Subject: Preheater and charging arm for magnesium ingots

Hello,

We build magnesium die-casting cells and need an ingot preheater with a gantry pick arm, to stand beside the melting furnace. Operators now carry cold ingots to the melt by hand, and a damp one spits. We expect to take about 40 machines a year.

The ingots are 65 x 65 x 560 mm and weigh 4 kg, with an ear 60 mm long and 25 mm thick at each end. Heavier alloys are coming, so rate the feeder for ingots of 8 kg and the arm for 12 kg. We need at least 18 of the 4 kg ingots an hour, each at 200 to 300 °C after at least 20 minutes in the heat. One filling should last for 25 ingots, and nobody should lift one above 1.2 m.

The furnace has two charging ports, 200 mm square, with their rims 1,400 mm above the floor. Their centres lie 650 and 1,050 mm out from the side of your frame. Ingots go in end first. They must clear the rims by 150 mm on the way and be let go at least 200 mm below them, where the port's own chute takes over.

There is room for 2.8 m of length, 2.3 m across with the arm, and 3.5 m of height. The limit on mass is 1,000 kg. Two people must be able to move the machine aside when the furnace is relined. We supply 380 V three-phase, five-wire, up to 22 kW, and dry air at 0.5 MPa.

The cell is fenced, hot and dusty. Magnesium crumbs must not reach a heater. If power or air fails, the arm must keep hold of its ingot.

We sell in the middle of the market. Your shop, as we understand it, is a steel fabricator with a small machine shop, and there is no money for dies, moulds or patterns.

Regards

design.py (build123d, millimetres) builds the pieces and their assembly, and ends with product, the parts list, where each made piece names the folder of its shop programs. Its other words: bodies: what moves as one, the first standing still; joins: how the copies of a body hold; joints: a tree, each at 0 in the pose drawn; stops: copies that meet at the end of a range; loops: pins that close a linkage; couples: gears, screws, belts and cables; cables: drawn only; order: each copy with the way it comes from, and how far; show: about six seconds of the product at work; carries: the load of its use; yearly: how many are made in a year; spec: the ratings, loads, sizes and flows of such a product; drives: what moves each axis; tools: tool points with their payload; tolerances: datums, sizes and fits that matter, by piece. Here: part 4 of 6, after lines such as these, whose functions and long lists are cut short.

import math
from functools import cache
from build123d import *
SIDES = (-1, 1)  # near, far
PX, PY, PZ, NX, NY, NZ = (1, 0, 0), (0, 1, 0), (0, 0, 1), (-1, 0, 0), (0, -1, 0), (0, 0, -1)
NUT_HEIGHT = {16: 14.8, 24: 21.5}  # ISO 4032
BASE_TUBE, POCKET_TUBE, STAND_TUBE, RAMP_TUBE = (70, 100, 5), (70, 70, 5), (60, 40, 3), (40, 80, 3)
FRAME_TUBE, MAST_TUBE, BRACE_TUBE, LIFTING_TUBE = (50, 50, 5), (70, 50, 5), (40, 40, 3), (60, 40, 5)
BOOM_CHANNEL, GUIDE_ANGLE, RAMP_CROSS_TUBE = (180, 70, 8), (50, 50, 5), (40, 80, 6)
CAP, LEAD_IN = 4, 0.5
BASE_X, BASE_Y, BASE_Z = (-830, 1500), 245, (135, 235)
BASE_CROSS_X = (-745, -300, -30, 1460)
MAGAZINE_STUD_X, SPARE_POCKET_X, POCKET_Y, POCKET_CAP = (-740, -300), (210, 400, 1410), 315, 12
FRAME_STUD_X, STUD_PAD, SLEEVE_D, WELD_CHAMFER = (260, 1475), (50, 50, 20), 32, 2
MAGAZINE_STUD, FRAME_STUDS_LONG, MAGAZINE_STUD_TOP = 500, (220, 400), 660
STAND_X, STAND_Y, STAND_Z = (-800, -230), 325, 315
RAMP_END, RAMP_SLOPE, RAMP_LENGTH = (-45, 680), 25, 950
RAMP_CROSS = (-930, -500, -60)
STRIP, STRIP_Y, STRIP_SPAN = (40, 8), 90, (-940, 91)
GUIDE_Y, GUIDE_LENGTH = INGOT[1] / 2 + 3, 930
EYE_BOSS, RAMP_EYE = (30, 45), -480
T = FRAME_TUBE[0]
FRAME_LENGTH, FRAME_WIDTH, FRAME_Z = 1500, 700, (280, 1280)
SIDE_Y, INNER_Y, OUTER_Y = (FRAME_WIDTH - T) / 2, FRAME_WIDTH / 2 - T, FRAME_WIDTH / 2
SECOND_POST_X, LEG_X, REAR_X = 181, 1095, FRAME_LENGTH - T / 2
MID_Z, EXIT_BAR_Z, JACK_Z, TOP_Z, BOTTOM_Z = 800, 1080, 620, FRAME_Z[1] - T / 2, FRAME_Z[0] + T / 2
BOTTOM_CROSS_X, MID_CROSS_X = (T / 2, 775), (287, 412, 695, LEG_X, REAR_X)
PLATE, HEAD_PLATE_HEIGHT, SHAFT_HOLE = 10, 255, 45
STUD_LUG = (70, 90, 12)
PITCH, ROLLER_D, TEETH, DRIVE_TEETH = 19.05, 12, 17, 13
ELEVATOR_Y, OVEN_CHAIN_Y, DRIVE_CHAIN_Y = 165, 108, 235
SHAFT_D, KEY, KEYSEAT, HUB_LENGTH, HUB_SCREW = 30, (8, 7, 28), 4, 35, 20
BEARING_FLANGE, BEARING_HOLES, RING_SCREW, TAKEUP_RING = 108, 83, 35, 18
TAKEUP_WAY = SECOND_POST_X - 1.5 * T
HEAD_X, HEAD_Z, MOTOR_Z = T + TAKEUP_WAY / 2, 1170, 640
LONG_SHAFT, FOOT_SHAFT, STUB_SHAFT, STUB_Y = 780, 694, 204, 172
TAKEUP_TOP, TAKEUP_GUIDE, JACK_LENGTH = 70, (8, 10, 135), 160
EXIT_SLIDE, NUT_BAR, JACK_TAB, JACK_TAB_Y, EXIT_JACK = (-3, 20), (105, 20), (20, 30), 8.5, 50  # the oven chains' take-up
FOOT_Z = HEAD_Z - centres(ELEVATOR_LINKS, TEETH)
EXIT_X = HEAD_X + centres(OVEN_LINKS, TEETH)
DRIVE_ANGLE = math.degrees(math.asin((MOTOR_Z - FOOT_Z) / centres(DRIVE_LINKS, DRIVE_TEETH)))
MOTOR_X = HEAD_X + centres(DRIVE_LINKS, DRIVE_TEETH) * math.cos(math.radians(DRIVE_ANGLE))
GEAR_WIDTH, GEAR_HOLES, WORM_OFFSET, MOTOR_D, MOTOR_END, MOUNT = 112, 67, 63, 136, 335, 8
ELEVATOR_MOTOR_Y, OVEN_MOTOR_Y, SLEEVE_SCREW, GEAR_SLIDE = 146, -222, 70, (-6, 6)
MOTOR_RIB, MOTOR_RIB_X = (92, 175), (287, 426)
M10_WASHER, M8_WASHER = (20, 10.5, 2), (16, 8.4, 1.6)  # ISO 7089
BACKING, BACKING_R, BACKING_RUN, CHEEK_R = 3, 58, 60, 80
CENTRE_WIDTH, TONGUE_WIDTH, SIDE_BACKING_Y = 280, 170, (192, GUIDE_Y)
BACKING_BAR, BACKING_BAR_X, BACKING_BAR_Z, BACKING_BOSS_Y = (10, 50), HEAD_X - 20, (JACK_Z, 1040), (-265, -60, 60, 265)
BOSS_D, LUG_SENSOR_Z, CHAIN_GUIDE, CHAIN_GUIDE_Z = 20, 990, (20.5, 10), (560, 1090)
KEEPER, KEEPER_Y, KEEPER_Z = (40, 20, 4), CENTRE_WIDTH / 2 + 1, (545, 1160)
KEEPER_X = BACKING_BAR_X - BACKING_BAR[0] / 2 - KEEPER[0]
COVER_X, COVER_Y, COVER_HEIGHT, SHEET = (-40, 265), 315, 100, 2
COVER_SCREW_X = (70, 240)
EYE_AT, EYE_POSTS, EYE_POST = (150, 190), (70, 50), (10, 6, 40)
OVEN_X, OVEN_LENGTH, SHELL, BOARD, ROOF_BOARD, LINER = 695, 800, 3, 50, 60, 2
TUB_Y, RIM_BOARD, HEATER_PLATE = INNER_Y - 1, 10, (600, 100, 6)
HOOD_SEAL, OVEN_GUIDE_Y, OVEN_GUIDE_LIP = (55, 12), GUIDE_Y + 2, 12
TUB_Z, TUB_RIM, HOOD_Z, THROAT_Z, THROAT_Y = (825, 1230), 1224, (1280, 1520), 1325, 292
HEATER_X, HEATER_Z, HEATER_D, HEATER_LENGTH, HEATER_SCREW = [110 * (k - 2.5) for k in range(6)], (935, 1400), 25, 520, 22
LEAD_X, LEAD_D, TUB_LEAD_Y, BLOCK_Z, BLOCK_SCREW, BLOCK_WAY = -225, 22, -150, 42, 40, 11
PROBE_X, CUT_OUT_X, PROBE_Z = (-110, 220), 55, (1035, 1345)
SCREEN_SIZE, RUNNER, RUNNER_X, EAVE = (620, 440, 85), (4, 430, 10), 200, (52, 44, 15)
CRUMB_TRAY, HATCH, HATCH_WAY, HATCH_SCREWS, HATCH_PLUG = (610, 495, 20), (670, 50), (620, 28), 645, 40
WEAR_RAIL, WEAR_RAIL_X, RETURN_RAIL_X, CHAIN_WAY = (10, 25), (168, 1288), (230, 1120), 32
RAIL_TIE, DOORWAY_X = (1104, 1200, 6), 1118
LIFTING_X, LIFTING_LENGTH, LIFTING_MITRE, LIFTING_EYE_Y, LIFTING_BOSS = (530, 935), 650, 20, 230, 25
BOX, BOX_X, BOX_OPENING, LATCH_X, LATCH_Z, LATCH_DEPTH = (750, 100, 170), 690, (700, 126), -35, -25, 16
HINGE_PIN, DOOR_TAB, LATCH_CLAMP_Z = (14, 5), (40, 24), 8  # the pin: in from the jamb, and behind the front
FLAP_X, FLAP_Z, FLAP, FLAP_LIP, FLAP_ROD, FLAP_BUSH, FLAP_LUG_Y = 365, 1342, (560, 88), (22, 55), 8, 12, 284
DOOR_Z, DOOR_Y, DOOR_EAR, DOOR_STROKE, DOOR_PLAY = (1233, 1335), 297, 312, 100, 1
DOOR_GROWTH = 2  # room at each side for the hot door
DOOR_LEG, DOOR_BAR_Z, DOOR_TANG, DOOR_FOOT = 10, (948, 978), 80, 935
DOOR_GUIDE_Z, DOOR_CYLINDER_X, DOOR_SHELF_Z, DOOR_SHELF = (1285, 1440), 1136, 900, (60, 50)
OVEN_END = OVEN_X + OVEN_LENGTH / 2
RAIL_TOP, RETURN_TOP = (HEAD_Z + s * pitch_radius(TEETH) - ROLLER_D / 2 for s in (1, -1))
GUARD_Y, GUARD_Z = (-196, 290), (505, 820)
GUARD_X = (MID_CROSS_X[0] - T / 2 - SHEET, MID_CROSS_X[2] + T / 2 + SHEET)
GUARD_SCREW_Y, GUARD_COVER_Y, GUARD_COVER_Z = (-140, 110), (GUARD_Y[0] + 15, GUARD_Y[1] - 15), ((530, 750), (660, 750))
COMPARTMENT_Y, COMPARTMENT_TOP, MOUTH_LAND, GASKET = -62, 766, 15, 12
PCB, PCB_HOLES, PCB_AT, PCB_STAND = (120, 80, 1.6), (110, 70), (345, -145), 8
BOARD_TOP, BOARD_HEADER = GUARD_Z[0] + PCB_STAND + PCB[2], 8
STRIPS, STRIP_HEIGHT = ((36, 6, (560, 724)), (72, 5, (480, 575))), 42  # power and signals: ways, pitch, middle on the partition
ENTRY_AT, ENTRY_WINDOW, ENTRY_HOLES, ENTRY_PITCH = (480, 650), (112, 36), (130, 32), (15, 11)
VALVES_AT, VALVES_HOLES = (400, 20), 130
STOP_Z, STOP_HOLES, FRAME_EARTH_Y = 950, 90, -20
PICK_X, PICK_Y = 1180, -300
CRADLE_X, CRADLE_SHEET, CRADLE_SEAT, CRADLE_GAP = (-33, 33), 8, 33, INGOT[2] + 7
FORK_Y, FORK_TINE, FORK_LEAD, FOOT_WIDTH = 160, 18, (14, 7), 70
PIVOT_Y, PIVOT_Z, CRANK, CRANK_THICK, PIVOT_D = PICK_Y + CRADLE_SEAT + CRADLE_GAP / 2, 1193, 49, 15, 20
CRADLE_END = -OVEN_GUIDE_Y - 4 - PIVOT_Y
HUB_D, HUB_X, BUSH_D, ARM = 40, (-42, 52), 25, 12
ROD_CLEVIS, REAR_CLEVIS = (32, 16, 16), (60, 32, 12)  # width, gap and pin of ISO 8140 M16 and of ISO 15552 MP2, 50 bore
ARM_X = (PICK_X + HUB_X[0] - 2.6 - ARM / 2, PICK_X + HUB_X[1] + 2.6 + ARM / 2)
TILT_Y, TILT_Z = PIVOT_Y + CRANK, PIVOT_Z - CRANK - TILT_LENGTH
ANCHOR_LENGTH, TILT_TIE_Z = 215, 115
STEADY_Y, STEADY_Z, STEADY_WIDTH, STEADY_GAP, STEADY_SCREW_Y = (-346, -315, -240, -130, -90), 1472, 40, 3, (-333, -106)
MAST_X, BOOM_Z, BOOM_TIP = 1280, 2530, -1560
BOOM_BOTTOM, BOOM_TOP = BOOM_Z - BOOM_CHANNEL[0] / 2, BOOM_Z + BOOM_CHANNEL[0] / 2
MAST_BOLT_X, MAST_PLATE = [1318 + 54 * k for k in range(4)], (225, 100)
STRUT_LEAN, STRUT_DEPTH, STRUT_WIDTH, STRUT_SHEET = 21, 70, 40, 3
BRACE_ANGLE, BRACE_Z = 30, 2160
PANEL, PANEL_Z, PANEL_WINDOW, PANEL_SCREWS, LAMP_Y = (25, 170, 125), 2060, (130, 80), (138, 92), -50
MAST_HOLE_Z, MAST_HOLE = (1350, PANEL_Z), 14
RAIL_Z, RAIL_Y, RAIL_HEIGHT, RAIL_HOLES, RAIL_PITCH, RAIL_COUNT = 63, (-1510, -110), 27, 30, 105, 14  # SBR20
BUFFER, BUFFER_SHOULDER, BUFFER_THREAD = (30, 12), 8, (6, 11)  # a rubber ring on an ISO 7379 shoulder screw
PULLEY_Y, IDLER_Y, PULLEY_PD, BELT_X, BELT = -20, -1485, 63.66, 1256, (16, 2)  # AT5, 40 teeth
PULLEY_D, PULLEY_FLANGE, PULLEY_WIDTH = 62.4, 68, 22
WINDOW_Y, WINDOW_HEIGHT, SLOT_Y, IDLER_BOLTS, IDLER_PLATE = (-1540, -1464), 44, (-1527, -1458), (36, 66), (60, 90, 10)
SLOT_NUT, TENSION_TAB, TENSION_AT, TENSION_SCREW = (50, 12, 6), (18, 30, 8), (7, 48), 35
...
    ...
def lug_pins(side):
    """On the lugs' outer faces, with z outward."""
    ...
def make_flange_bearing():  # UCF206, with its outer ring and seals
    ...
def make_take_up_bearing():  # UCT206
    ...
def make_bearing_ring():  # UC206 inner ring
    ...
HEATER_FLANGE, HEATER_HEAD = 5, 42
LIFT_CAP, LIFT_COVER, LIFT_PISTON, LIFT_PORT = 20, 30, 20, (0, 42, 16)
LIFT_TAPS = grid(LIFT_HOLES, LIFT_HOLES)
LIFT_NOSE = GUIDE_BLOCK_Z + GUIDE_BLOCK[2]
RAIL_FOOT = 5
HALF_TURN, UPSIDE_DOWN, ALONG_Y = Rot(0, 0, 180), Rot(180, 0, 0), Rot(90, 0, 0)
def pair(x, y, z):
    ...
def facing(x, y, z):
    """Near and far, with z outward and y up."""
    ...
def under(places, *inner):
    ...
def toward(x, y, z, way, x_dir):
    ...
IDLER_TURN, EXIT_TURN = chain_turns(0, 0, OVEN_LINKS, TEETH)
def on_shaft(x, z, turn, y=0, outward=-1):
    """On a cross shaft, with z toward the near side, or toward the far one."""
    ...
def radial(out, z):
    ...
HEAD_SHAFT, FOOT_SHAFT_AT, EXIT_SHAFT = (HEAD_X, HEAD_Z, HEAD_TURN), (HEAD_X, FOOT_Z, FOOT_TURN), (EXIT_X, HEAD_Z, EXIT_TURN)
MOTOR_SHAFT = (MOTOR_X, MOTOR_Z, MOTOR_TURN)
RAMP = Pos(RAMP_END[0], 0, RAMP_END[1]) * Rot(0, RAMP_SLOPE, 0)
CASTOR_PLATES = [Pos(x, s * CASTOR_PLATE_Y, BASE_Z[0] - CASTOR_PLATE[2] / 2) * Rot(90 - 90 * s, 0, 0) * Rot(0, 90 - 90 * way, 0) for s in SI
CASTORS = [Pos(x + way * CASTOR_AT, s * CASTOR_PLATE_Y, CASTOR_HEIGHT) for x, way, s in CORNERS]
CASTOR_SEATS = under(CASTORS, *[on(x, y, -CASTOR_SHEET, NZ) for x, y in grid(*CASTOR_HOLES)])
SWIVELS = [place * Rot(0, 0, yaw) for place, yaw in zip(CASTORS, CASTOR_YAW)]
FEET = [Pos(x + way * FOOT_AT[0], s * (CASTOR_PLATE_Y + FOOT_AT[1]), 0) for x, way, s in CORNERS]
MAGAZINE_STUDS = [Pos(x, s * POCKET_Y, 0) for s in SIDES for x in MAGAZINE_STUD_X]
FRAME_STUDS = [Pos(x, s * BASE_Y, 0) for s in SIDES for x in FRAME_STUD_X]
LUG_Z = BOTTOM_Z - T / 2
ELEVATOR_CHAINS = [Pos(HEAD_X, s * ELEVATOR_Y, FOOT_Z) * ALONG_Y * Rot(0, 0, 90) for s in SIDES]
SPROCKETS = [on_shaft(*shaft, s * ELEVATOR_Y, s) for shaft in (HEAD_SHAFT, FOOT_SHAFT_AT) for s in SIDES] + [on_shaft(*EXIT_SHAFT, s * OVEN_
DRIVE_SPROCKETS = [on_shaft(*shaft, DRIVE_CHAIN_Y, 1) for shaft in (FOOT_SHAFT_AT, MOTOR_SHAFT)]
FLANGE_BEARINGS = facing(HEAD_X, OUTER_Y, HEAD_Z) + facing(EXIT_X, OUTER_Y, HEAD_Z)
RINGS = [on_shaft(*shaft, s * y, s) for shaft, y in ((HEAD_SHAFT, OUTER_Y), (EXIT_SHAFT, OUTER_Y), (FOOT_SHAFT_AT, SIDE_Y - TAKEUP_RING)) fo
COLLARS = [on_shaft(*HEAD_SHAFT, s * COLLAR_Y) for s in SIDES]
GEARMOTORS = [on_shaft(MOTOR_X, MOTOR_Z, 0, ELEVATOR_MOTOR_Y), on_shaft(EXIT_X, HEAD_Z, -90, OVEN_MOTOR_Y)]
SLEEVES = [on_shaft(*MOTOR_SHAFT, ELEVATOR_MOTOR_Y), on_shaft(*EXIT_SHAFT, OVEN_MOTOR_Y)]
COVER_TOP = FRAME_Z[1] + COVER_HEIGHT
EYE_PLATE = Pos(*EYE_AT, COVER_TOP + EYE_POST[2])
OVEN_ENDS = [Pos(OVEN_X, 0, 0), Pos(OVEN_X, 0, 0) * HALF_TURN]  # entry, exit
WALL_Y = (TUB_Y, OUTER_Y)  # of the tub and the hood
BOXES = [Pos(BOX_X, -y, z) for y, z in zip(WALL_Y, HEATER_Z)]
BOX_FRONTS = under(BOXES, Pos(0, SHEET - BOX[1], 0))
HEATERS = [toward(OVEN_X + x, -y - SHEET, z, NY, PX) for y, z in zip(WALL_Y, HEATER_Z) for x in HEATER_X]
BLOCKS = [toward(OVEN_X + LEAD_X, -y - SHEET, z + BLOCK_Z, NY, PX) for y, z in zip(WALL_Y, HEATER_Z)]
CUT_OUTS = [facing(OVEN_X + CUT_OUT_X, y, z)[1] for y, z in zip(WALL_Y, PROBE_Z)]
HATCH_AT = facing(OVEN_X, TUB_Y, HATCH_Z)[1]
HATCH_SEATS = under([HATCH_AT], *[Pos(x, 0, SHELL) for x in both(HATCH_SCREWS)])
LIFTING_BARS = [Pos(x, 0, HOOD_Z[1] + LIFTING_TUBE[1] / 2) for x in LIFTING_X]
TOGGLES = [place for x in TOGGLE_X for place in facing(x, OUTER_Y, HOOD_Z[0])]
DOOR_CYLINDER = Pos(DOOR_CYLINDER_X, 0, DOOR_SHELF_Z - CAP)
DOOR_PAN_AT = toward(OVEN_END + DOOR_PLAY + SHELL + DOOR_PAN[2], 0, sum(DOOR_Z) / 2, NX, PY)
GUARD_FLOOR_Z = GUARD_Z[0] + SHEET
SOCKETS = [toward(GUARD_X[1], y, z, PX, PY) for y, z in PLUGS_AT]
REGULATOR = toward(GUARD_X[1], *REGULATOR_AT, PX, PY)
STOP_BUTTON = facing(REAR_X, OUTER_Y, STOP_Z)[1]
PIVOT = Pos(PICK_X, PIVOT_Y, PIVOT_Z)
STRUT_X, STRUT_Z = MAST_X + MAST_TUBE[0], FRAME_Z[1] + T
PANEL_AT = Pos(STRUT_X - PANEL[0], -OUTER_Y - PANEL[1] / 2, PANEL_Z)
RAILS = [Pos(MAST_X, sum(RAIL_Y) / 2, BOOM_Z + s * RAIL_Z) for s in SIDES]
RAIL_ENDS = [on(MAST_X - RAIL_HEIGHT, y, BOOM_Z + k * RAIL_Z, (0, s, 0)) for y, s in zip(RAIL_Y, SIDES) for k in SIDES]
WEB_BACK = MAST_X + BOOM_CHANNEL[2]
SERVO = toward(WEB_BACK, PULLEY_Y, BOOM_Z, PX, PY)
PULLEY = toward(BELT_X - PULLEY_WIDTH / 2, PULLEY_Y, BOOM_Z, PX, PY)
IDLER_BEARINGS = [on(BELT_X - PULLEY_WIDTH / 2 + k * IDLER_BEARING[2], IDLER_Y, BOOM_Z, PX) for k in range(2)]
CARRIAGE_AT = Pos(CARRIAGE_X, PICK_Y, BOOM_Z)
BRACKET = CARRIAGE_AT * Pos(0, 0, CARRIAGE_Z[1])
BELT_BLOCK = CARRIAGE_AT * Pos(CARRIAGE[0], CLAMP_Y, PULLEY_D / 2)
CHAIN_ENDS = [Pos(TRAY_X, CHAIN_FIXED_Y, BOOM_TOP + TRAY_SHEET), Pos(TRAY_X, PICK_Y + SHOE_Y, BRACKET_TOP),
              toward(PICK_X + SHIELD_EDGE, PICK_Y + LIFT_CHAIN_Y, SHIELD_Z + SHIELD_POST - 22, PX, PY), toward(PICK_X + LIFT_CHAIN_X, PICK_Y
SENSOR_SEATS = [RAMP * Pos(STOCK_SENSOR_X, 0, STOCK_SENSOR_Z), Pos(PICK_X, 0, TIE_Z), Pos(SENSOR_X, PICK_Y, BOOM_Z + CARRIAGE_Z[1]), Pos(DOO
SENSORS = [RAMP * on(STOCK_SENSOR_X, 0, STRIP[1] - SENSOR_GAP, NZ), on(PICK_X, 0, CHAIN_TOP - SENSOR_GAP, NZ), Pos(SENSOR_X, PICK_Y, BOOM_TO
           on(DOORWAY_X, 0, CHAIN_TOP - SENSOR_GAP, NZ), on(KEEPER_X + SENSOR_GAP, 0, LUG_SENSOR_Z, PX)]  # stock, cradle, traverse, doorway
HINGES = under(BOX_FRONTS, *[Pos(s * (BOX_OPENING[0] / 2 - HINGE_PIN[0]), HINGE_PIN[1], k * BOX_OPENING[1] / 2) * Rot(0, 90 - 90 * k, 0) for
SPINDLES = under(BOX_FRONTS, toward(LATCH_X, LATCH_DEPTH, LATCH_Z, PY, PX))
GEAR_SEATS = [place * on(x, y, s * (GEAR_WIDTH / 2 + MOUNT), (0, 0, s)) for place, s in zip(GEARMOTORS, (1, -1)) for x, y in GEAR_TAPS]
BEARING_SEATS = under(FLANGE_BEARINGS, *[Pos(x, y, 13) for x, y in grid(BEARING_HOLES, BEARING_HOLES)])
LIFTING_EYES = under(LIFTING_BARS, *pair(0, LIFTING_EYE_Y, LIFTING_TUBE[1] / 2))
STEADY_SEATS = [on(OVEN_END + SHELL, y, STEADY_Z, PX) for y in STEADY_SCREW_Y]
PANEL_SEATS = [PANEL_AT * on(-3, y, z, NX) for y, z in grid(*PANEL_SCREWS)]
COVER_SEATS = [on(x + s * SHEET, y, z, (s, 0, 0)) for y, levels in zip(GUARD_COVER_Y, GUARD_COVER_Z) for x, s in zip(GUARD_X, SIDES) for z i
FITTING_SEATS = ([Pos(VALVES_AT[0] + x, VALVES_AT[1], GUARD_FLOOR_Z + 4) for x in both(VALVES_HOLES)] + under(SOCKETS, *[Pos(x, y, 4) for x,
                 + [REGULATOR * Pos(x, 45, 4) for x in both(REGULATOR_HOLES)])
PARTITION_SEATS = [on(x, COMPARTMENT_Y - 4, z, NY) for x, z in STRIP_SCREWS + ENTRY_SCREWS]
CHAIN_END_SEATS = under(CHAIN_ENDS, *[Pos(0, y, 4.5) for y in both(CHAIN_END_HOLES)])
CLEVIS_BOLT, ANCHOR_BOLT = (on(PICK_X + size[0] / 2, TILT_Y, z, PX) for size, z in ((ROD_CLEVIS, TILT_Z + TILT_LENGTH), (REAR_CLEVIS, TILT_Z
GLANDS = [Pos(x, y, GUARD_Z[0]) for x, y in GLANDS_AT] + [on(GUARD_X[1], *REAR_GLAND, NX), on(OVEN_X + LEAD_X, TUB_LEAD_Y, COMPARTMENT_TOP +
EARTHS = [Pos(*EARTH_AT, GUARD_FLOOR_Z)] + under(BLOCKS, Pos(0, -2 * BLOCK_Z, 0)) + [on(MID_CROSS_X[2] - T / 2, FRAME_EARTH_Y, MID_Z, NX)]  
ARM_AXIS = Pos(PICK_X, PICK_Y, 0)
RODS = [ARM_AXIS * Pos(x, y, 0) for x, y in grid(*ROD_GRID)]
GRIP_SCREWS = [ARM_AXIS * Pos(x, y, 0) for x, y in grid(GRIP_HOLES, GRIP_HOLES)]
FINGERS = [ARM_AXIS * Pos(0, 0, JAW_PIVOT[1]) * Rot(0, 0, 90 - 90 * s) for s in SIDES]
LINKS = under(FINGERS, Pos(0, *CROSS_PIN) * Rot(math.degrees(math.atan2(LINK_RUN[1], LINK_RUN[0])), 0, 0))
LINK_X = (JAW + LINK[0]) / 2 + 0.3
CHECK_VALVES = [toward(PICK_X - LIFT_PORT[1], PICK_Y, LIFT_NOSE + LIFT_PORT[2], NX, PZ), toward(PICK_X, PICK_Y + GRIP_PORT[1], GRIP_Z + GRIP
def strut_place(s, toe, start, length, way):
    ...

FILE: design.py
def up(z):
    return Pos(0, 0, z)


def behind(seats, grip):
    """The nuts of screws that pass through so much."""
    return under(seats, up(-grip) * UPSIDE_DOWN)


PLACES = {
    # base
    "Base rail": pair(sum(BASE_X) / 2, BASE_Y, sum(BASE_Z) / 2),
    "Base cross tube": [Pos(x, 0, sum(BASE_Z) / 2) for x in BASE_CROSS_X],
    "Base cap": [toward(x - way * CAP, s * BASE_Y, sum(BASE_Z) / 2, (way, 0, 0), PY) for s in SIDES for x, way in zip(BASE_X, SIDES)],
    "Pocket": [Pos(x, s * POCKET_Y, (sum(BASE_Z) - POCKET_CAP) / 2) for s in SIDES for x in MAGAZINE_STUD_X + SPARE_POCKET_X],
    "Pocket cap": [Pos(x, s * POCKET_Y, BASE_Z[1] - POCKET_CAP) for s in SIDES for x in SPARE_POCKET_X],
    "Stud cap": under(MAGAZINE_STUDS, up(BASE_Z[1] - POCKET_CAP)),
    "Stud pad": under(FRAME_STUDS, up(BASE_Z[1])),
    "Castor plate": CASTOR_PLATES,
    "Castor top": CASTORS,
    "Castor fork": SWIVELS,
    "Castor wheel": under(SWIVELS, on(*CASTOR_AXLE, PY)),
    "Castor washer": CASTOR_SEATS,
    "Castor screw": under(CASTOR_SEATS, up(M8_WASHER[2])),
    "Levelling foot": FEET,
    "Foot nut": under(FEET, up(BASE_Z[0])),
    "Magazine stud": under(MAGAZINE_STUDS, up(MAGAZINE_STUD_TOP)),
    "Front stud": under(FRAME_STUDS[::2], up(BASE_Z[1] + FRAME_STUDS_LONG[0])),
    "Rear stud": under(FRAME_STUDS[1::2], up(BASE_Z[1] + FRAME_STUDS_LONG[1])),
    "Lower stud nut": under(MAGAZINE_STUDS, up(STAND_Z - NUT_HEIGHT[24])) + under(FRAME_STUDS, up(FRAME_Z[0] - NUT_HEIGHT[24])),
    "Upper stud nut": under(MAGAZINE_STUDS, up(STAND_Z + STAND_TUBE[1])) + [place * up(LUG_Z + h) for place, h in zip(FRAME_STUDS, 2 * [STUD_LUG[2], T])],
    # magazine
    "Tall stand post": pair(STAND_X[0], STAND_Y, STAND_Z),
    "Short stand post": pair(STAND_X[1], STAND_Y, STAND_Z),
    "Stand rail": pair(sum(STAND_X) / 2, POCKET_Y, STAND_Z + STAND_TUBE[1] / 2),
    "Stand sleeve": under(MAGAZINE_STUDS, up(STAND_Z)),
    "Stand cross rail": [Pos(x, 0, STAND_Z + STAND_TUBE[1] / 2) for x in STAND_X],
    "Ramp side": under([RAMP], *pair(-RAMP_LENGTH / 2, STAND_Y, -RAMP_TUBE[1] / 2)),
    "Ramp cap": [RAMP * toward(x - way * CAP, s * STAND_Y, -RAMP_TUBE[1] / 2, (way, 0, 0), PY) for s in SIDES for x, way in zip((-RAMP_LENGTH, 0), SIDES)],
    "Ramp cross tube": [RAMP * Pos(x, 0, -RAMP_TUBE[1] / 2) for x in RAMP_CROSS],
    "Ramp guide": [RAMP * Pos(-RAMP_LENGTH / 2, s * GUIDE_Y, 0) * Rot(0, 0, 90 - 90 * s) for s in SIDES],
    "Slide strip": under([RAMP], *pair(0, STRIP_Y, 0)),
    "Strip screw": [RAMP * Pos(x, s * STRIP_Y, STRIP[1]) for s in SIDES for x in RAMP_CROSS],
    "Eye boss": under([RAMP], *pair(RAMP_EYE, STAND_Y + (RAMP_TUBE[0] + EYE_BOSS[0]) / 2, -EYE_BOSS[1] - 5)),
    "Sensor tab": SENSOR_SEATS[:1],
    "Eye bolt": under([RAMP], *pair(RAMP_EYE, STAND_Y + (RAMP_TUBE[0] + EYE_BOSS[0]) / 2, -5)) + LIFTING_EYES,
    # main frame
    "Front post": pair(T / 2, SIDE_Y, sum(FRAME_Z) / 2),
    "Rear post": pair(REAR_X, SIDE_Y, (sum(FRAME_Z) - T) / 2),
    "Second post": pair(SECOND_POST_X, SIDE_Y, sum(FRAME_Z) / 2),
    "Lower leg": pair(LEG_X, SIDE_Y, (BOTTOM_Z + MID_Z) / 2),
    "Upper leg": pair(LEG_X, SIDE_Y, (MID_Z + TOP_Z) / 2),
    "Bottom rail": pair(FRAME_LENGTH / 2, SIDE_Y, BOTTOM_Z),
    "Mid rail": pair((SECOND_POST_X + REAR_X) / 2, SIDE_Y, MID_Z),
    "Top rail": pair(sum(TOP_RAIL_X) / 2, SIDE_Y, TOP_Z),
    "Frame cap": [toward(TOP_RAIL_X[1], s * SIDE_Y, TOP_Z, PX, PY) for s in SIDES] + [toward(FRAME_LENGTH, s * SIDE_Y, TOP_Z + T, PX, PY) for s in SIDES]
    + [toward(PICK_X, -OUTER_Y + CAP, MID_Z - T, NY, PX)],
    "Exit bar": pair((LEG_X + REAR_X) / 2, SIDE_Y, EXIT_BAR_Z),
    "Cross rail": [Pos(x, 0, BOTTOM_Z) for x in BOTTOM_CROSS_X] + [Pos(MID_CROSS_X[k], 0, MID_Z) for k in (1, 3, 4)] + [Pos(REAR_X, 0, TOP_Z)],
    "Guard rail": [Pos(MID_CROSS_X[0], 0, MID_Z), Pos(MID_CROSS_X[2], 0, MID_Z) * Rot(0, 180, 0)],
    "Stud rail": [Pos(REAR_X, 0, BOTTOM_Z)],
    "Frame sleeve": under(FRAME_STUDS[1::2], up(FRAME_Z[0])),
    "Stud lug": [Pos(FRAME_STUD_X[0], s * BASE_Y, LUG_Z) * Rot(0, 0, 90 + 90 * s) for s in SIDES],
    "Mast seat": [Pos(MAST_X, s * SIDE_Y, TOP_Z) * Rot(90 + 90 * s, 0, 0) for s in SIDES],
    "Jack block": pair(HEAD_X, SIDE_Y, JACK_Z),
    "Take-up guide": [Pos(HEAD_X + k * (TAKEUP_WAY - TAKEUP_GUIDE[0]) / 2, s * SIDE_Y, JACK_Z - (T + TAKEUP_GUIDE[2]) / 2) for s in SIDES for k in SIDES],
    "Head plate": [Pos(HEAD_X, y, HEAD_Z) * ALONG_Y for y in (PLATE - OUTER_Y, OUTER_Y)],
    "Exit plate": [Pos(EXIT_X, y, HEAD_Z) * ALONG_Y for y in (PLATE - OUTER_Y, OUTER_Y)],
    "Nut bar": under(FLANGE_BEARINGS[2:], *[Pos(0, y, -2 * PLATE) for y in both(BEARING_HOLES)]),
    "Jack tab": [Pos(MAST_X, s * OUTER_Y, HEAD_Z) * Rot(90 - 90 * s, 0, 0) for s in SIDES],
    "Exit jack screw": [on(EXIT_X - BEARING_FLANGE / 2 - EXIT_JACK, s * (OUTER_Y + JACK_TAB_Y), HEAD_Z, NX) for s in SIDES],
    "Exit jack nut": [on(MAST_X, s * (OUTER_Y + JACK_TAB_Y), HEAD_Z, NX) for s in SIDES],
    "Motor plate": [Pos(MOTOR_X, ELEVATOR_MOTOR_Y - GEAR_WIDTH / 2, MOTOR_Z) * ALONG_Y],
    "Motor rib": [Pos(x, ELEVATOR_MOTOR_Y - GEAR_WIDTH / 2 - MOUNT, MID_Z - T / 2) for x in MOTOR_RIB_X],
    "Torque plate": [Pos(EXIT_X, OVEN_MOTOR_Y + GEAR_WIDTH / 2 + MOUNT, HEAD_Z) * ALONG_Y],
    "Lower backing bar": [Pos(BACKING_BAR_X, 0, BACKING_BAR_Z[0])],
    "Upper backing bar": [Pos(BACKING_BAR_X, 0, BACKING_BAR_Z[1])],
    "Chain guide": pair(BACKING_BAR_X - BACKING_BAR[0] / 2, ELEVATOR_Y, sum(CHAIN_GUIDE_Z) / 2),
    "Chain keeper": [Pos(KEEPER_X, s * KEEPER_Y, sum(KEEPER_Z) / 2) * Rot(90 - 90 * s, 0, 0) for s in SIDES],
    # elevator and conveyor
    "Head shaft": [on_shaft(*HEAD_SHAFT)],
    "Foot shaft": [on_shaft(*FOOT_SHAFT_AT)],
    "Conveyor shaft": [on_shaft(*EXIT_SHAFT)],
    "Motor shaft": [on_shaft(*MOTOR_SHAFT, STUB_Y)],
    "Key": [place * up(z) for place, keys in ((on_shaft(*HEAD_SHAFT), HEAD_KEYS), (on_shaft(*FOOT_SHAFT_AT), FOOT_KEYS), (on_shaft(*EXIT_SHAFT), EXIT_KEYS), (on_shaft(*MOTOR_SHAFT, STUB_Y), STUB_KEYS)) for z in keys],
    "Sprocket": SPROCKETS,
    "Drive sprocket": DRIVE_SPROCKETS,
    "Hub screw": under(SPROCKETS + DRIVE_SPROCKETS, radial(KEY_TOP + 10, HUB_SCREW)),
    "Idler sprocket": [on_shaft(HEAD_X, HEAD_Z, IDLER_TURN, s * OVEN_CHAIN_Y, s) for s in SIDES],
    "Collar": COLLARS,
    "Collar screw": under(COLLARS, radial(SHAFT_D / 2 + 8, 0)),
    "Flange bearing": FLANGE_BEARINGS,
    "Flange bearing ring": RINGS[:4],
    "Bearing washer": BEARING_SEATS,
    "Bearing bolt": under(BEARING_SEATS[:8], up(M10_WASHER[2])),
    "Exit bearing bolt": under(BEARING_SEATS[8:], up(M10_WASHER[2])),
    "Take-up bearing": facing(HEAD_X, SIDE_Y, FOOT_Z),
    "Take-up bearing ring": RINGS[4:],
    "Ring screw": under(RINGS, radial(SHAFT_D / 2 + 6, RING_SCREW)) + under(SLEEVES, on(0, -SHAFT_D / 2 - 6, SLEEVE_SCREW, NY)),
    "Jack screw": pair(HEAD_X, SIDE_Y, FOOT_Z + TAKEUP_TOP + JACK_LENGTH),
    "Jack nut": pair(HEAD_X, SIDE_Y, JACK_Z + T / 2),
    "Gearmotor": GEARMOTORS,
    "Gearmotor sleeve": SLEEVES,
    "Gearmotor washer": GEAR_SEATS,
    "Gearmotor bolt": under(GEAR_SEATS, up(M8_WASHER[2])),
    "Near elevator chain": ELEVATOR_CHAINS[:1],
    "Far elevator chain": ELEVATOR_CHAINS[1:],

    "Lug": [chain * lug for chain, s in zip(ELEVATOR_CHAINS, SIDES) for lug in lug_places(s)],
    "Lug nut": [chain * pin for chain, s in zip(ELEVATOR_CHAINS, SIDES) for pin in lug_pins(s)],
    "Oven chain": under(pair(HEAD_X, OVEN_CHAIN_Y, HEAD_Z), ALONG_Y),
    "Drive chain": [Pos(HEAD_X, DRIVE_CHAIN_Y, FOOT_Z) * ALONG_Y * Rot(0, 0, DRIVE_ANGLE)],
    "Wear rail": pair(sum(WEAR_RAIL_X) / 2, OVEN_CHAIN_Y, RAIL_TOP),
    "Return rail": pair(sum(RETURN_RAIL_X) / 2, OVEN_CHAIN_Y, RETURN_TOP),
    "Rail tie": SENSOR_SEATS[1:2],
    "Centre backing": [Pos(HEAD_X, 0, HEAD_Z)],
    "Side backing": pair(HEAD_X, sum(SIDE_BACKING_Y) / 2, HEAD_Z),
    "Guide cheek": pair(HEAD_X, SIDE_BACKING_Y[1] + BACKING / 2, HEAD_Z),
    "Backing boss": [on(HEAD_X - BACKING_R + BACKING, y, z, PX) for y in BACKING_BOSS_Y for z in BACKING_BAR_Z],
    "Backing bolt": [on(BACKING_BAR_X + BACKING_BAR[0] / 2, y, z, PX) for y in BACKING_BOSS_Y for z in BACKING_BAR_Z],
    "Top cover": [up(FRAME_Z[1])],
    "Cover screw": [Pos(x, s * SIDE_Y, FRAME_Z[1] + SHEET) for s in SIDES for x in COVER_SCREW_X],
    "Eye post": [Pos(EYE_AT[0] + x, EYE_AT[1] + y, COVER_TOP) for x, y in grid(*EYE_POSTS)],
    "Eye plate": [EYE_PLATE],
    "Eye plate screw": [EYE_PLATE * Pos(x, y, BACKING) for x, y in grid(*EYE_POSTS)],
    "Eye plate nut": [on(EYE_AT[0] + x, EYE_AT[1] + y, COVER_TOP - SHEET, NZ) for x, y in grid(*EYE_POSTS)],
    "Photo eye": [EYE_PLATE],
    "Proximity switch": SENSORS,
    "Sensor nut": [seat * up(t) for seat, t in zip(SENSOR_SEATS, (MOUNT, RAIL_TIE[2], BRACKET_SHEET, RAIL_TIE[2]))] + [on(HEAD_X - BACKING_R + BACKING, 0, LUG_SENSOR_Z, PX)]
    + under(SENSOR_SEATS, UPSIDE_DOWN),
    # oven
    "Tub shell": [Pos(OVEN_X, 0, TUB_Z[0])],
    "Tub end": under(OVEN_ENDS, Pos(-OVEN_LENGTH / 2, 0, TUB_Z[0])),
    "Tub floor board": [Pos(OVEN_X, 0, TUB_Z[0] + SHELL)],
    "Tub heater board": [Pos(OVEN_X, SHELL - TUB_Y, TUB_FLOOR)],
    "Tub probe board": [Pos(OVEN_X, TUB_Y - SHELL, TUB_FLOOR)],
    "Tub end board": under(OVEN_ENDS, Pos(SHELL - OVEN_LENGTH / 2, 0, TUB_FLOOR)),
    "Tub liner": [Pos(OVEN_X, 0, TUB_FLOOR)],
    "Tub liner end": under(OVEN_ENDS, Pos(-LINER_X, 0, TUB_FLOOR)),
    "Eave": under(OVEN_ENDS, Pos(LINER - LINER_X, 0, RETURN_TOP - WEAR_RAIL[1] - EAVE[2] - 2)),
    "Oven guide": [Pos(sum(OVEN_GUIDE_X) / 2, s * OVEN_GUIDE_Y, TUB_RIM) * Rot(0, 0, 90 - 90 * s) for s in SIDES],
    "Heater screen": [Pos(OVEN_X, 0, TUB_FLOOR + LINER)],
    "Tray runner": [Pos(OVEN_X + s * RUNNER_X, 0, SCREEN_TOP) for s in SIDES],
    "Crumb tray": [Pos(OVEN_X, LINER - TUB_LINER_Y + CRUMB_TRAY[1] / 2, SCREEN_TOP + RUNNER[2])],
    "Hatch": [HATCH_AT],
    "Hatch plug": [HATCH_AT],
    "Hatch screw": HATCH_SEATS,
    "Hatch nut": behind(HATCH_SEATS, 2 * SHELL),
    "Rim board": pair(OVEN_X, INNER_Y - RIM_BOARD / 2, TUB_Z[1]),
    "Hood seal": pair(OVEN_X, INNER_Y - RIM_BOARD + HOOD_SEAL[0] / 2, HOOD_Z[0]),
    "Hood shell": [Pos(OVEN_X, 0, HOOD_Z[0])],
    "Hood entry end": [OVEN_ENDS[0] * Pos(-OVEN_LENGTH / 2, 0, HOOD_Z[0])],
    "Hood exit end": [OVEN_ENDS[1] * Pos(-OVEN_LENGTH / 2, 0, HOOD_Z[0])],
    "Hood roof board": [Pos(OVEN_X, 0, HOOD_ROOF)],
    "Hood heater board": [Pos(OVEN_X, SHELL - OUTER_Y, HOOD_RIM + RIM_GAP)],
    "Hood probe board": [Pos(OVEN_X, OUTER_Y - SHELL, HOOD_RIM + RIM_GAP)],
    "Hood end board": under(OVEN_ENDS, Pos(SHELL - OVEN_LENGTH / 2, 0, THROAT_Z + RIM_GAP)),
    "Hood liner": [Pos(OVEN_X, 0, HOOD_RIM)],
    "Hood liner end": under(OVEN_ENDS, Pos(-LINER_X, 0, THROAT_Z)),
    "Heater plate": [Pos(OVEN_X, SHELL - y, z) for y, z in zip(WALL_Y, HEATER_Z)],
    "Heater guard": [Pos(OVEN_X, 0, HOOD_ROOF - LINER) * UPSIDE_DOWN],
    "Lifting bar": LIFTING_BARS,
    "Lifting boss": under(LIFTING_EYES, UPSIDE_DOWN),
    "Lifting bar cap": under(LIFTING_BARS, *[toward(0, s * LIFTING_LENGTH / 2, 0, (0, s * cos(LIFTING_MITRE), sin(LIFTING_MITRE)), PX) for s in SIDES]),
    "Flap": [Pos(FLAP_X, 0, FLAP_Z)],
    "Flap rod": [on(FLAP_X, 0, FLAP_Z, PY)],
    "Flap lug": pair(FLAP_X, FLAP_LUG_Y, FLAP_Z),
    "Flap bush": [on(FLAP_X, s * (FLAP_LUG_Y - CAP / 2), FLAP_Z, (0, s, 0)) for s in SIDES],
    "Exit door": [Pos(OVEN_END + DOOR_PLAY, 0, DOOR_FOOT)],
    "Door pan": [DOOR_PAN_AT],
    "Door board": [DOOR_PAN_AT],
    "Door spacer": [toward(OVEN_END, s * (DOOR_EAR + DOOR_GROWTH + 13), sum(DOOR_GUIDE_Z) / 2, PX, PY) for s in SIDES],
    "Door keeper": [toward(OVEN_END + SHELL + 2 * DOOR_PLAY, s * (DOOR_EAR + DOOR_GROWTH + 5), sum(DOOR_GUIDE_Z) / 2, PX, PY) for s in SIDES],
    "Door bracket": [Pos(OVEN_END, 0, DOOR_SHELF_Z)],
    "Door cylinder": [DOOR_CYLINDER],
    "Door rod": [DOOR_CYLINDER],
    "Nose nut": [DOOR_CYLINDER * up(CAP) * Rot(0, 0, 30)],
    "Door rod nut": [Pos(DOOR_CYLINDER_X, 0, z) for z in (DOOR_FOOT - 5, DOOR_FOOT + SHELL)],
    "Toggle latch": TOGGLES,
    "Toggle keeper": TOGGLES,
    "Conduit elbow": [Pos(OVEN_X + LEAD_X, -OUTER_Y + SHELL + BOARD / 2 + 5, HOOD_Z[1])],
    "Thermocouple": [on(OVEN_X + x, y, z, PY) for y, z in zip(WALL_Y, PROBE_Z) for x in PROBE_X],
    "Box shell": BOXES,
    "Box end": under(BOXES, *[toward(s * (BOX[0] / 2 - SHEET), -BOX[1] / 2, 0, (s, 0, 0), (0, s, 0)) for s in SIDES]),
    "Box front": BOX_FRONTS,
    "Latch door": BOX_FRONTS,
    "Plain door": BOX_FRONTS,
    "Door hinge": HINGES,
    "Hinge leaf": HINGES,
    "Door tab": under(BOX_FRONTS, *[toward(0, 0, s * (BOX_OPENING[1] / 2 + 3), PY, PX) for s in SIDES], toward(8, 0, 0, PY, PX)),
    "Door latch": under(BOX_FRONTS, Pos(LATCH_X, 0, 0)),
    "Latch bracket": under(BOX_FRONTS, Pos(LATCH_X, 0, 0)),
    "Latch screw": under(BOX_FRONTS, on(LATCH_X, LATCH_DEPTH + 2.5, LATCH_CLAMP_Z, PY)),
    "Latch spindle": SPINDLES,
    "Latch cam": SPINDLES,
    "Cam screw": under(SPINDLES, up(3.2)),
    "Heater": HEATERS,
    "Heater screw": under(HEATERS, *[Pos(0, s * HEATER_SCREW, HEATER_FLANGE) for s in SIDES]),
    "Terminal block": BLOCKS,
    "Terminal block screw": under(BLOCKS, *[Pos(s * BLOCK_SCREW, 0, 7) for s in SIDES]),
    "Cut-out": CUT_OUTS,
    "Grommet": under(BLOCKS, Pos(0, -BLOCK_Z, 0)) + [on(OVEN_X + LEAD_X, TUB_LEAD_Y, TUB_Z[0], NZ)],
    # drive guard and electrics
    "Drive guard": [up(GUARD_Z[0])],
    "Partition": [up(GUARD_Z[0])],
    "Mouth frame": [up(GUARD_Z[0])],
    "Lid gasket": [up(GUARD_Z[0])],
    "Guard front": [up(GUARD_Z[0])],
    "Guard screw": [on(x, y, MID_Z, (s, 0, 0)) for x, s in zip(GUARD_X, SIDES) for y in GUARD_SCREW_Y],
    "Guard cover": [up(GUARD_Z[0])],
    "Guard cover screw": COVER_SEATS,
    "Guard nut": behind(COVER_SEATS, 2 * SHEET) + behind(FITTING_SEATS + PARTITION_SEATS, 4 + SHEET),
    "Board standoff": [Pos(PCB_AT[0] + x, PCB_AT[1] + y, GUARD_Z[0]) for x, y in grid(*PCB_HOLES)],
    "Valve board": [Pos(*PCB_AT, GUARD_Z[0] + PCB_STAND)],
    "Board screw": [Pos(PCB_AT[0] + x, PCB_AT[1] + y, BOARD_TOP) for x, y in grid(*PCB_HOLES)],
    **{name: [toward(x, COMPARTMENT_Y, z, NY, PX)] for name, (x, z) in (("Terminal strip", STRIPS[0][2]), ("Signal strip", STRIPS[1][2]), ("Entry plate", ENTRY_AT))},
    "Valve manifold": [Pos(*VALVES_AT, GUARD_FLOOR_Z)],
    "Supply socket": SOCKETS[:2],
    "Signal socket": SOCKETS[2:],
    "Air regulator": [REGULATOR],
    "Fitting screw": FITTING_SEATS + PARTITION_SEATS,
    "Conduit gland": GLANDS,
    "Earth stud": EARTHS,
    "Earth nut": behind(EARTHS[:1], SHEET),
    "Emergency stop": [STOP_BUTTON],
    "Stop screw": [STOP_BUTTON * Pos(0, y, 4) for y in both(STOP_HOLES)],
    # upender
    "Cradle arm": [Pos(x, PIVOT_Y, PIVOT_Z) for x in ARM_X],
    "Cradle pin": [on(sum(ARM_X) / 2 - PIVOT_LENGTH / 2, PIVOT_Y, PIVOT_Z, PX)],
    "Cradle pin screw": [Pos(x, PIVOT_Y, PIVOT_Z + PIVOT_D / 2 + 10) for x in ARM_X],
    "Cradle hub": [PIVOT * on(HUB_X[0], 0, 0, PX)],
    "Cradle bush": [PIVOT * on(x, 0, 0, (s, 0, 0)) for x, s in zip(HUB_X, SIDES)],
    "Cradle crank": [PIVOT],
    "Cradle fork": pair(PICK_X, FORK_Y, PIVOT_Z + CRADLE_SEAT + CRADLE_GAP / 2),
    "Cradle foot": [PIVOT * Pos(0, CRADLE_END, CRADLE_SEAT + CRADLE_GAP / 2)],
    "Cradle back": [PIVOT * Pos(CRADLE_X[1], 0, 0)],
    "Rest screw": [Pos(PICK_X, FORK_Y, PIVOT_Z + CRADLE_SEAT - FORK_TINE - HEX_HEAD[8][1])],
    "Rest nut": [Pos(PICK_X, FORK_Y, RAIL_TOP - WEAR_RAIL[1])],
    "Ingot steady": [Pos(OVEN_END, 0, STEADY_Z)],
    "Steady screw": STEADY_SEATS,
    "Steady nut": behind(STEADY_SEATS, 2 * SHELL),
    "Anchor tube": [Pos(PICK_X, -OUTER_Y + CAP + ANCHOR_LENGTH / 2, MID_Z - T)],
    "Anchor lug": [Pos(PICK_X, TILT_Y, TILT_Z)],
    "Upender cylinder": [Pos(PICK_X, TILT_Y, TILT_Z)],
    "Upender rod": [Pos(PICK_X, TILT_Y, TILT_Z)],
    "Cable tie": [Pos(PICK_X, TILT_Y, TILT_Z + TILT_TIE_Z)],
    "Clevis bolt": [CLEVIS_BOLT],
    "Clevis nut": behind([CLEVIS_BOLT], ROD_CLEVIS[0]),
    "Anchor bolt": [ANCHOR_BOLT],
    "Anchor nut": behind([ANCHOR_BOLT], REAR_CLEVIS[0]),
    # mast and boom
    "Mast post": pair(MAST_X + MAST_TUBE[0] / 2, SIDE_Y, FRAME_Z[1] + MAST_HEIGHT / 2),
    "Mast foot": pair(FRAME_LENGTH - MAST_FOOT / 2, SIDE_Y, TOP_Z + T),
    "Mast plate": pair(MAST_X, OUTER_Y + PLATE / 2, TOP_Z),
    "Mast bolt": [on(x, s * (OUTER_Y + PLATE), TOP_Z, (0, s, 0)) for s in SIDES for x in MAST_BOLT_X],
    "Strut side": [Pos(STRUT_X, s * SIDE_Y + k * (STRUT_WIDTH - STRUT_SHEET) / 2, STRUT_Z) for s in SIDES for k in SIDES],
    "Strut back": [strut_place(s, STRUT_TOES[0], 0, STRUT_TOES[0] / sin(STRUT_LEAN), 1) for s in SIDES],
    "Strut belly": [strut_place(s, STRUT_TOES[1], 1.3, (STRUT_TOES[1] - 3.3) / sin(STRUT_LEAN), -1) for s in SIDES],
    "Boom": [Pos(MAST_X, 0, BOOM_Z)],
    "Boom cap": [toward(MAST_X + BOOM_CHANNEL[1] / 2, y, BOOM_Z, (0, s, 0), PX) for y, s in zip((BOOM_TIP, OUTER_Y), SIDES)],
    "Brace": [Pos(MAST_X + BRACE_TUBE[0] / 2, -OUTER_Y - BRACE_LENGTH / 2 * cos(BRACE_ANGLE), (BRACE_Z + BOOM_BOTTOM) / 2) * Rot(-BRACE_ANGLE, 0, 0)],
    "Panel case": [PANEL_AT],
    "Panel end": [PANEL_AT * Pos((PANEL[0] + SHEET) / 2, SHEET - PANEL[1] / 2, 0) * ALONG_Y],
    "Mast grommet": [on(MAST_X + (1 + s) * MAST_TUBE[0] / 2, -SIDE_Y, z, (s, 0, 0)) for s, z in zip(SIDES, MAST_HOLE_Z)],
    "Alarm display": [PANEL_AT],
    "Alarm lamp": [PANEL_AT * on(-3, LAMP_Y, 0, NX)],
    "Display screw": PANEL_SEATS,
    "Display nut": behind(PANEL_SEATS, 3 + SHEET),
    "Switch dog": [Pos(SENSOR_X, y, BOOM_TOP) for y in DOG_Y],
    "Rail": RAILS,
    "Rail screw": under(RAILS, *[on(-RAIL_FOOT, y - sum(RAIL_Y) / 2, z, NX) for y in RAIL_HOLE_Y for z in both(RAIL_HOLES)]),
    "Buffer": RAIL_ENDS,
    "Buffer screw": RAIL_ENDS,
    "Servo": [SERVO],
    "Servo shaft": [SERVO],
    "Servo screw": [on(MAST_X, PULLEY_Y + y, BOOM_Z + z, NX) for y, z in SERVO_HOLES],
    "Drive pulley": [PULLEY],
    "Pulley screw": [PULLEY * radial(17, PULLEY_WIDTH + 5.5)],
    "Idler plate": [Pos(WEB_BACK, IDLER_Y, BOOM_Z)],
    "Idler plate screw": [on(WEB_BACK + IDLER_PLATE[2], IDLER_Y + y, BOOM_Z + z, PX) for y, z in grid(*IDLER_BOLTS)],
    "Slot nut": [toward(MAST_X, IDLER_Y, BOOM_Z + z, NX, PY) for z in both(IDLER_BOLTS[1])],
    "Tension tab": [Pos(WEB_BACK, IDLER_Y + TENSION_AT[1], BOOM_Z)],
    "Tension screw": [on(WEB_BACK + TENSION_AT[0], IDLER_Y + IDLER_PLATE[0] / 2 + TENSION_SCREW, BOOM_Z, PY)],
    "Idler stud": [on(WEB_BACK, IDLER_Y, BOOM_Z, NX)],
    "Idler stud screw": [on(WEB_BACK + IDLER_PLATE[2], IDLER_Y, BOOM_Z, PX)],
    "Idler inner ring": IDLER_BEARINGS,
    "Idler outer ring": IDLER_BEARINGS,
    "Idler pulley": [on(BELT_X + PULLEY_WIDTH / 2, IDLER_Y, BOOM_Z, NX)],
    "Idler washer": [on(BELT_X - PULLEY_WIDTH / 2, IDLER_Y, BOOM_Z, NX)],
    "Idler screw": [on(BELT_X - PULLEY_WIDTH / 2 - 2, IDLER_Y, BOOM_Z, NX)],
    "Belt": [Pos(BELT_X, (PULLEY_Y + IDLER_Y) / 2, BOOM_Z)],
    "Inner tray": [Pos(TRAY_X, TRAY_Y[0], BOOM_TOP)],
    "Outer tray": [Pos(TRAY_X, TRAY_Y[1], BOOM_TOP)],
    "Tray screw": [Pos(TRAY_X, y, BOOM_TOP + TRAY_SHEET) for y in TRAY_SCREW_Y],
    "Chain end": CHAIN_ENDS,
    "Chain end screw": CHAIN_END_SEATS,
    "Chain end nut": behind(CHAIN_END_SEATS[2:6], 4.5 + BRACKET_SHEET),
    # carriage, lift and gripper
    "Carriage plate": [CARRIAGE_AT],
    "Rail block": [Pos(MAST_X - RAIL_HEIGHT, PICK_Y + s * BLOCK_Y, BOOM_Z + k * RAIL_Z) for s in SIDES for k in SIDES],
    "Rail block screw": [CARRIAGE_AT * on(0, y, z, NX) for y, z in BLOCK_SCREWS],
    "Guide block": [ARM_AXIS * up(GUIDE_BLOCK_Z)],
    "Upper guide block": [ARM_AXIS * up(UPPER_BLOCK_Z)],
    "Guide block screw": [CARRIAGE_AT * on(CARRIAGE[0], y, z, PX) for y, z in GUIDE_BLOCK_SCREWS],
    "Gusset": [Pos(PICK_X, PICK_Y + s * GUSSET_Y, BOOM_Z) for s in SIDES],
    "Gusset side screw": [on(PICK_X, PICK_Y + s * (GUSSET_Y + GUSSET / 2), BOOM_Z + GUIDE_MIDDLE + z, (0, s, 0)) for s in SIDES for z in both(GUIDE_SCREWS[1])],
    "Gusset back screw": [CARRIAGE_AT * on(CARRIAGE[0], s * GUSSET_Y, k * GUSSET_SCREW_Z, PX) for s in SIDES for k in SIDES],
    "Belt block": [BELT_BLOCK],
    "Belt block screw": [CARRIAGE_AT * on(CARRIAGE[0] + CLAMP[0], y, z, PX) for y, z in CLAMP_BOLTS],
    "Belt clamp": [BELT_BLOCK * up(BELT[1])],
    "Belt clamp screw": [BELT_BLOCK * on(x, y, -CLAMP[2], NZ) for x, y in CLAMP_SCREWS],
    "Chain bracket": [BRACKET],
    "Chain bracket screw": [BRACKET * Pos(CARRIAGE[0] / 2, y, BRACKET_SHEET) for y in BRACKET_SCREW_Y],
    "Lift bushing": [rod * up(z + GUIDE_BLOCK[2] - LIFT_BUSH[1]) for z in (GUIDE_BLOCK_Z, UPPER_BLOCK_Z) for rod in RODS],
    "Check valve": CHECK_VALVES,
    "Lift cylinder": [ARM_AXIS * up(LIFT_NOSE) * Rot(0, 0, 90)],
    "Lift cylinder cap": [ARM_AXIS * up(LIFT_NOSE + LIFT_BARREL[1] - LIFT_CAP) * Rot(0, 0, LIFT_PORT_TURN)],
    "Lift cylinder screw": [ARM_AXIS * on(x, y, GUIDE_BLOCK_Z, NZ) for x, y in LIFT_TAPS],
    "Lift rod": [ARM_AXIS * up(LIFT_PLATE_Z + COUPLING)],
    "Floating joint": [ARM_AXIS * up(LIFT_PLATE_Z)],
    "Guide rod": under(RODS, up(LIFT_PLATE_Z)),
    "Stop washer": under(RODS, up(LIFT_PLATE_Z + ROD_LENGTH)) + under(RAIL_ENDS, up(BUFFER[1])),
    "Stop washer screw": under(RODS, up(LIFT_PLATE_Z + ROD_LENGTH + CAP)),
    "Lift plate": [ARM_AXIS * up(LIFT_PLATE_Z)],
    "Guide rod screw": under(RODS, on(0, 0, LIFT_PLATE_Z - LIFT_PLATE[2], NZ)),
    "Grip spacer": under(GRIP_SCREWS, up(SHIELD_Z + SHIELD)),
    "Heat shield": [ARM_AXIS * up(SHIELD_Z)],
    "Grip plate": [ARM_AXIS * up(SHIELD_Z - GRIP_PLATE[2])],
    "Grip cylinder": [ARM_AXIS * up(GRIP_Z)],
    "Grip rod": [ARM_AXIS * up(GRIP_Z)],
    "Grip screw": under(GRIP_SCREWS, up(LIFT_PLATE_Z - COUNTERBORE[1])),
    "Grip head": [ARM_AXIS * up(GRIP_Z)],
    "Grip cheek": [ARM_AXIS * Pos(s * CHEEK_X, 0, JAW_PIVOT[1]) for s in SIDES],
    "Cheek screw": [ARM_AXIS * Pos(x, y, GRIP_Z) for x, y in grid(2 * CHEEK_X, 2 * CHEEK_SCREW_Y)],
    "Jaw": under(FINGERS, Pos(0, JAW_PIVOT[0], 0)),
    "Jaw shoe": under(FINGERS, *[Pos(s * JAW, JAW_PIVOT[0], 0) for s in SIDES]),
    "Shoe pin": under(FINGERS, *[on(-1.5 * JAW, JAW_PIVOT[0] + y, z, PX) for y, z in SHOE_PINS]),
    "Jaw bush": under(FINGERS, on(-13, JAW_PIVOT[0], 0, PX)),
    "Jaw pin": under(FINGERS, on(-22.5, JAW_PIVOT[0], 0, PX)),
    "Crosshead": [ARM_AXIS * up(JAW_PIVOT[1] + CROSS_PIN[1])],
    "Toggle link": under(LINKS, Pos(-LINK_X, 0, 0), Pos(LINK_X, 0, 0)),
    "Link pin": under(LINKS, on(-13, 0, 0, PX), on(-13, LINK_LENGTH, 0, PX)),
}


def copies(name, piece):
    return [place * piece for place in PLACES[name]]


if __name__ == "__main__":
    assembly = Compound(children=[
        *copies("Base rail", make_base_rail()),  # Base rail
        *copies("Base cross tube", make_base_cross_tube()),  # Base cross tube
        *copies("Base cap", make_base_cap()),  # Base cap
        *copies("Pocket", make_pocket()),  # Pocket
        *copies("Pocket cap", make_pocket_cap()),  # Pocket cap
        *copies("Stud cap", make_stud_cap()),  # Stud cap
        *copies("Stud pad", make_stud_pad()),  # Stud pad
        *copies("Castor plate", make_castor_plate()),  # Castor plate
        *copies("Castor top", make_castor_top()),  # Castor top
        *copies("Castor fork", make_castor_fork()),  # Castor fork
        *copies("Castor wheel", make_castor_wheel()),  # Castor wheel
        *copies("Castor washer", sleeve(*M8_WASHER)),  # Castor washer
        *copies("Castor screw", hex_bolt(8, 16)),  # Castor screw
        *copies("Levelling foot", make_levelling_foot()),  # Levelling foot
        *copies("Foot nut", nut(16, 24, NUT_HEIGHT[16])),  # Foot nut
        *copies("Magazine stud", pin(24, MAGAZINE_STUD, -MAGAZINE_STUD)),  # Magazine stud
        *copies("Front stud", pin(24, FRAME_STUDS_LONG[0], -FRAME_STUDS_LONG[0])),  # Front stud
        *copies("Rear stud", pin(24, FRAME_STUDS_LONG[1], -FRAME_STUDS_LONG[1])),  # Rear stud
        *copies("Lower stud nut", nut(24, 36, NUT_HEIGHT[24])),  # Lower stud nut
        *copies("Upper stud nut", nut(24, 36, NUT_HEIGHT[24])),  # Upper stud nut
        *copies("Tall stand post", make_tall_stand_post()),  # Tall stand post
        *copies("Short stand post", make_short_stand_post()),  # Short stand post
        *copies("Stand rail", make_stand_rail()),  # Stand rail
        *copies("Stand sleeve", make_stand_sleeve()),  # Stand sleeve
        *copies("Stand cross rail", make_stand_cross_rail()),  # Stand cross rail
        *copies("Ramp side", make_ramp_side()),  # Ramp side
        *copies("Ramp cap", make_ramp_cap()),  # Ramp cap
        *copies("Ramp cross tube", make_ramp_cross_tube()),  # Ramp cross tube
        *copies("Ramp guide", make_ramp_guide()),  # Ramp guide
        *copies("Slide strip", make_slide_strip()),  # Slide strip
        *copies("Strip screw", countersunk_screw(6, 16)),  # Strip screw
        *copies("Eye boss", make_eye_boss()),  # Eye boss
        *copies("Sensor tab", make_sensor_tab()),  # Sensor tab
        *copies("Eye bolt", make_eye_bolt()),  # Eye bolt
        *copies("Front post", make_front_post()),  # Front post
        *copies("Rear post", make_rear_post()),  # Rear post
        *copies("Second post", make_second_post()),  # Second post
        *copies("Lower leg", make_lower_leg()),  # Lower leg
        *copies("Upper leg", make_upper_leg()),  # Upper leg
        *copies("Bottom rail", make_bottom_rail()),  # Bottom rail

        *copies("Mid rail", make_mid_rail()),  # Mid rail
        *copies("Top rail", make_top_rail()),  # Top rail
        *copies("Frame cap", make_frame_cap()),  # Frame cap
        *copies("Exit bar", make_exit_bar()),  # Exit bar
        *copies("Cross rail", make_cross_rail()),  # Cross rail
        *copies("Guard rail", make_guard_rail()),  # Guard rail
        *copies("Stud rail", make_stud_rail()),  # Stud rail
        *copies("Frame sleeve", make_frame_sleeve()),  # Frame sleeve
        *copies("Stud lug", make_stud_lug()),  # Stud lug
        *copies("Mast seat", make_mast_seat()),  # Mast seat
        *copies("Jack block", make_jack_block()),  # Jack block
        *copies("Take-up guide", make_take_up_guide()),  # Take-up guide
        *copies("Head plate", make_head_plate()),  # Head plate
        *copies("Exit plate", make_exit_plate()),  # Exit plate
        *copies("Nut bar", make_nut_bar()),  # Nut bar
        *copies("Jack tab", make_jack_tab()),  # Jack tab
        *copies("Exit jack screw", hex_bolt(8, EXIT_JACK)),  # Exit jack screw
        *copies("Exit jack nut", nut(8, 13, 6.8)),  # Exit jack nut
        *copies("Motor plate", make_motor_plate()),  # Motor plate
        *copies("Motor rib", make_motor_rib()),  # Motor rib
        *copies("Torque plate", make_torque_plate()),  # Torque plate
        *copies("Lower backing bar", make_lower_backing_bar()),  # Lower backing bar
        *copies("Upper backing bar", make_upper_backing_bar()),  # Upper backing bar
        *copies("Chain guide", make_chain_guide()),  # Chain guide
        *copies("Chain keeper", make_chain_keeper()),  # Chain keeper
        *copies("Head shaft", make_head_shaft()),  # Head shaft
        *copies("Foot shaft", make_foot_shaft()),  # Foot shaft
        *copies("Conveyor shaft", make_conveyor_shaft()),  # Conveyor shaft
        *copies("Motor shaft", make_motor_shaft()),  # Motor shaft
        *copies("Key", make_key()),  # Key
        *copies("Sprocket", sprocket(TEETH, 70)),  # Sprocket
        *copies("Drive sprocket", sprocket(DRIVE_TEETH, 56)),  # Drive sprocket
        *copies("Hub screw", set_screw(8, 10)),  # Hub screw
        *copies("Idler sprocket", make_idler_sprocket()),  # Idler sprocket
        *copies("Collar", make_collar()),  # Collar
        *copies("Collar screw", set_screw(8, 8)),  # Collar screw
        *copies("Flange bearing", make_flange_bearing()),  # Flange bearing
        *copies("Flange bearing ring", make_bearing_ring()),  # Flange bearing ring
        *copies("Bearing washer", sleeve(*M10_WASHER)),  # Bearing washer
        *copies("Bearing bolt", cap_screw(10, 25)),  # Bearing bolt
        *copies("Exit bearing bolt", cap_screw(10, 35)),  # Exit bearing bolt
        *copies("Take-up bearing", make_take_up_bearing()),  # Take-up bearing
        *copies("Take-up bearing ring", make_bearing_ring()),  # Take-up bearing ring
        *copies("Ring screw", set_screw(6, 6)),  # Ring screw
        *copies("Jack screw", hex_bolt(16, 160)),  # Jack screw
        *copies("Jack nut", nut(16, 24, NUT_HEIGHT[16])),  # Jack nut
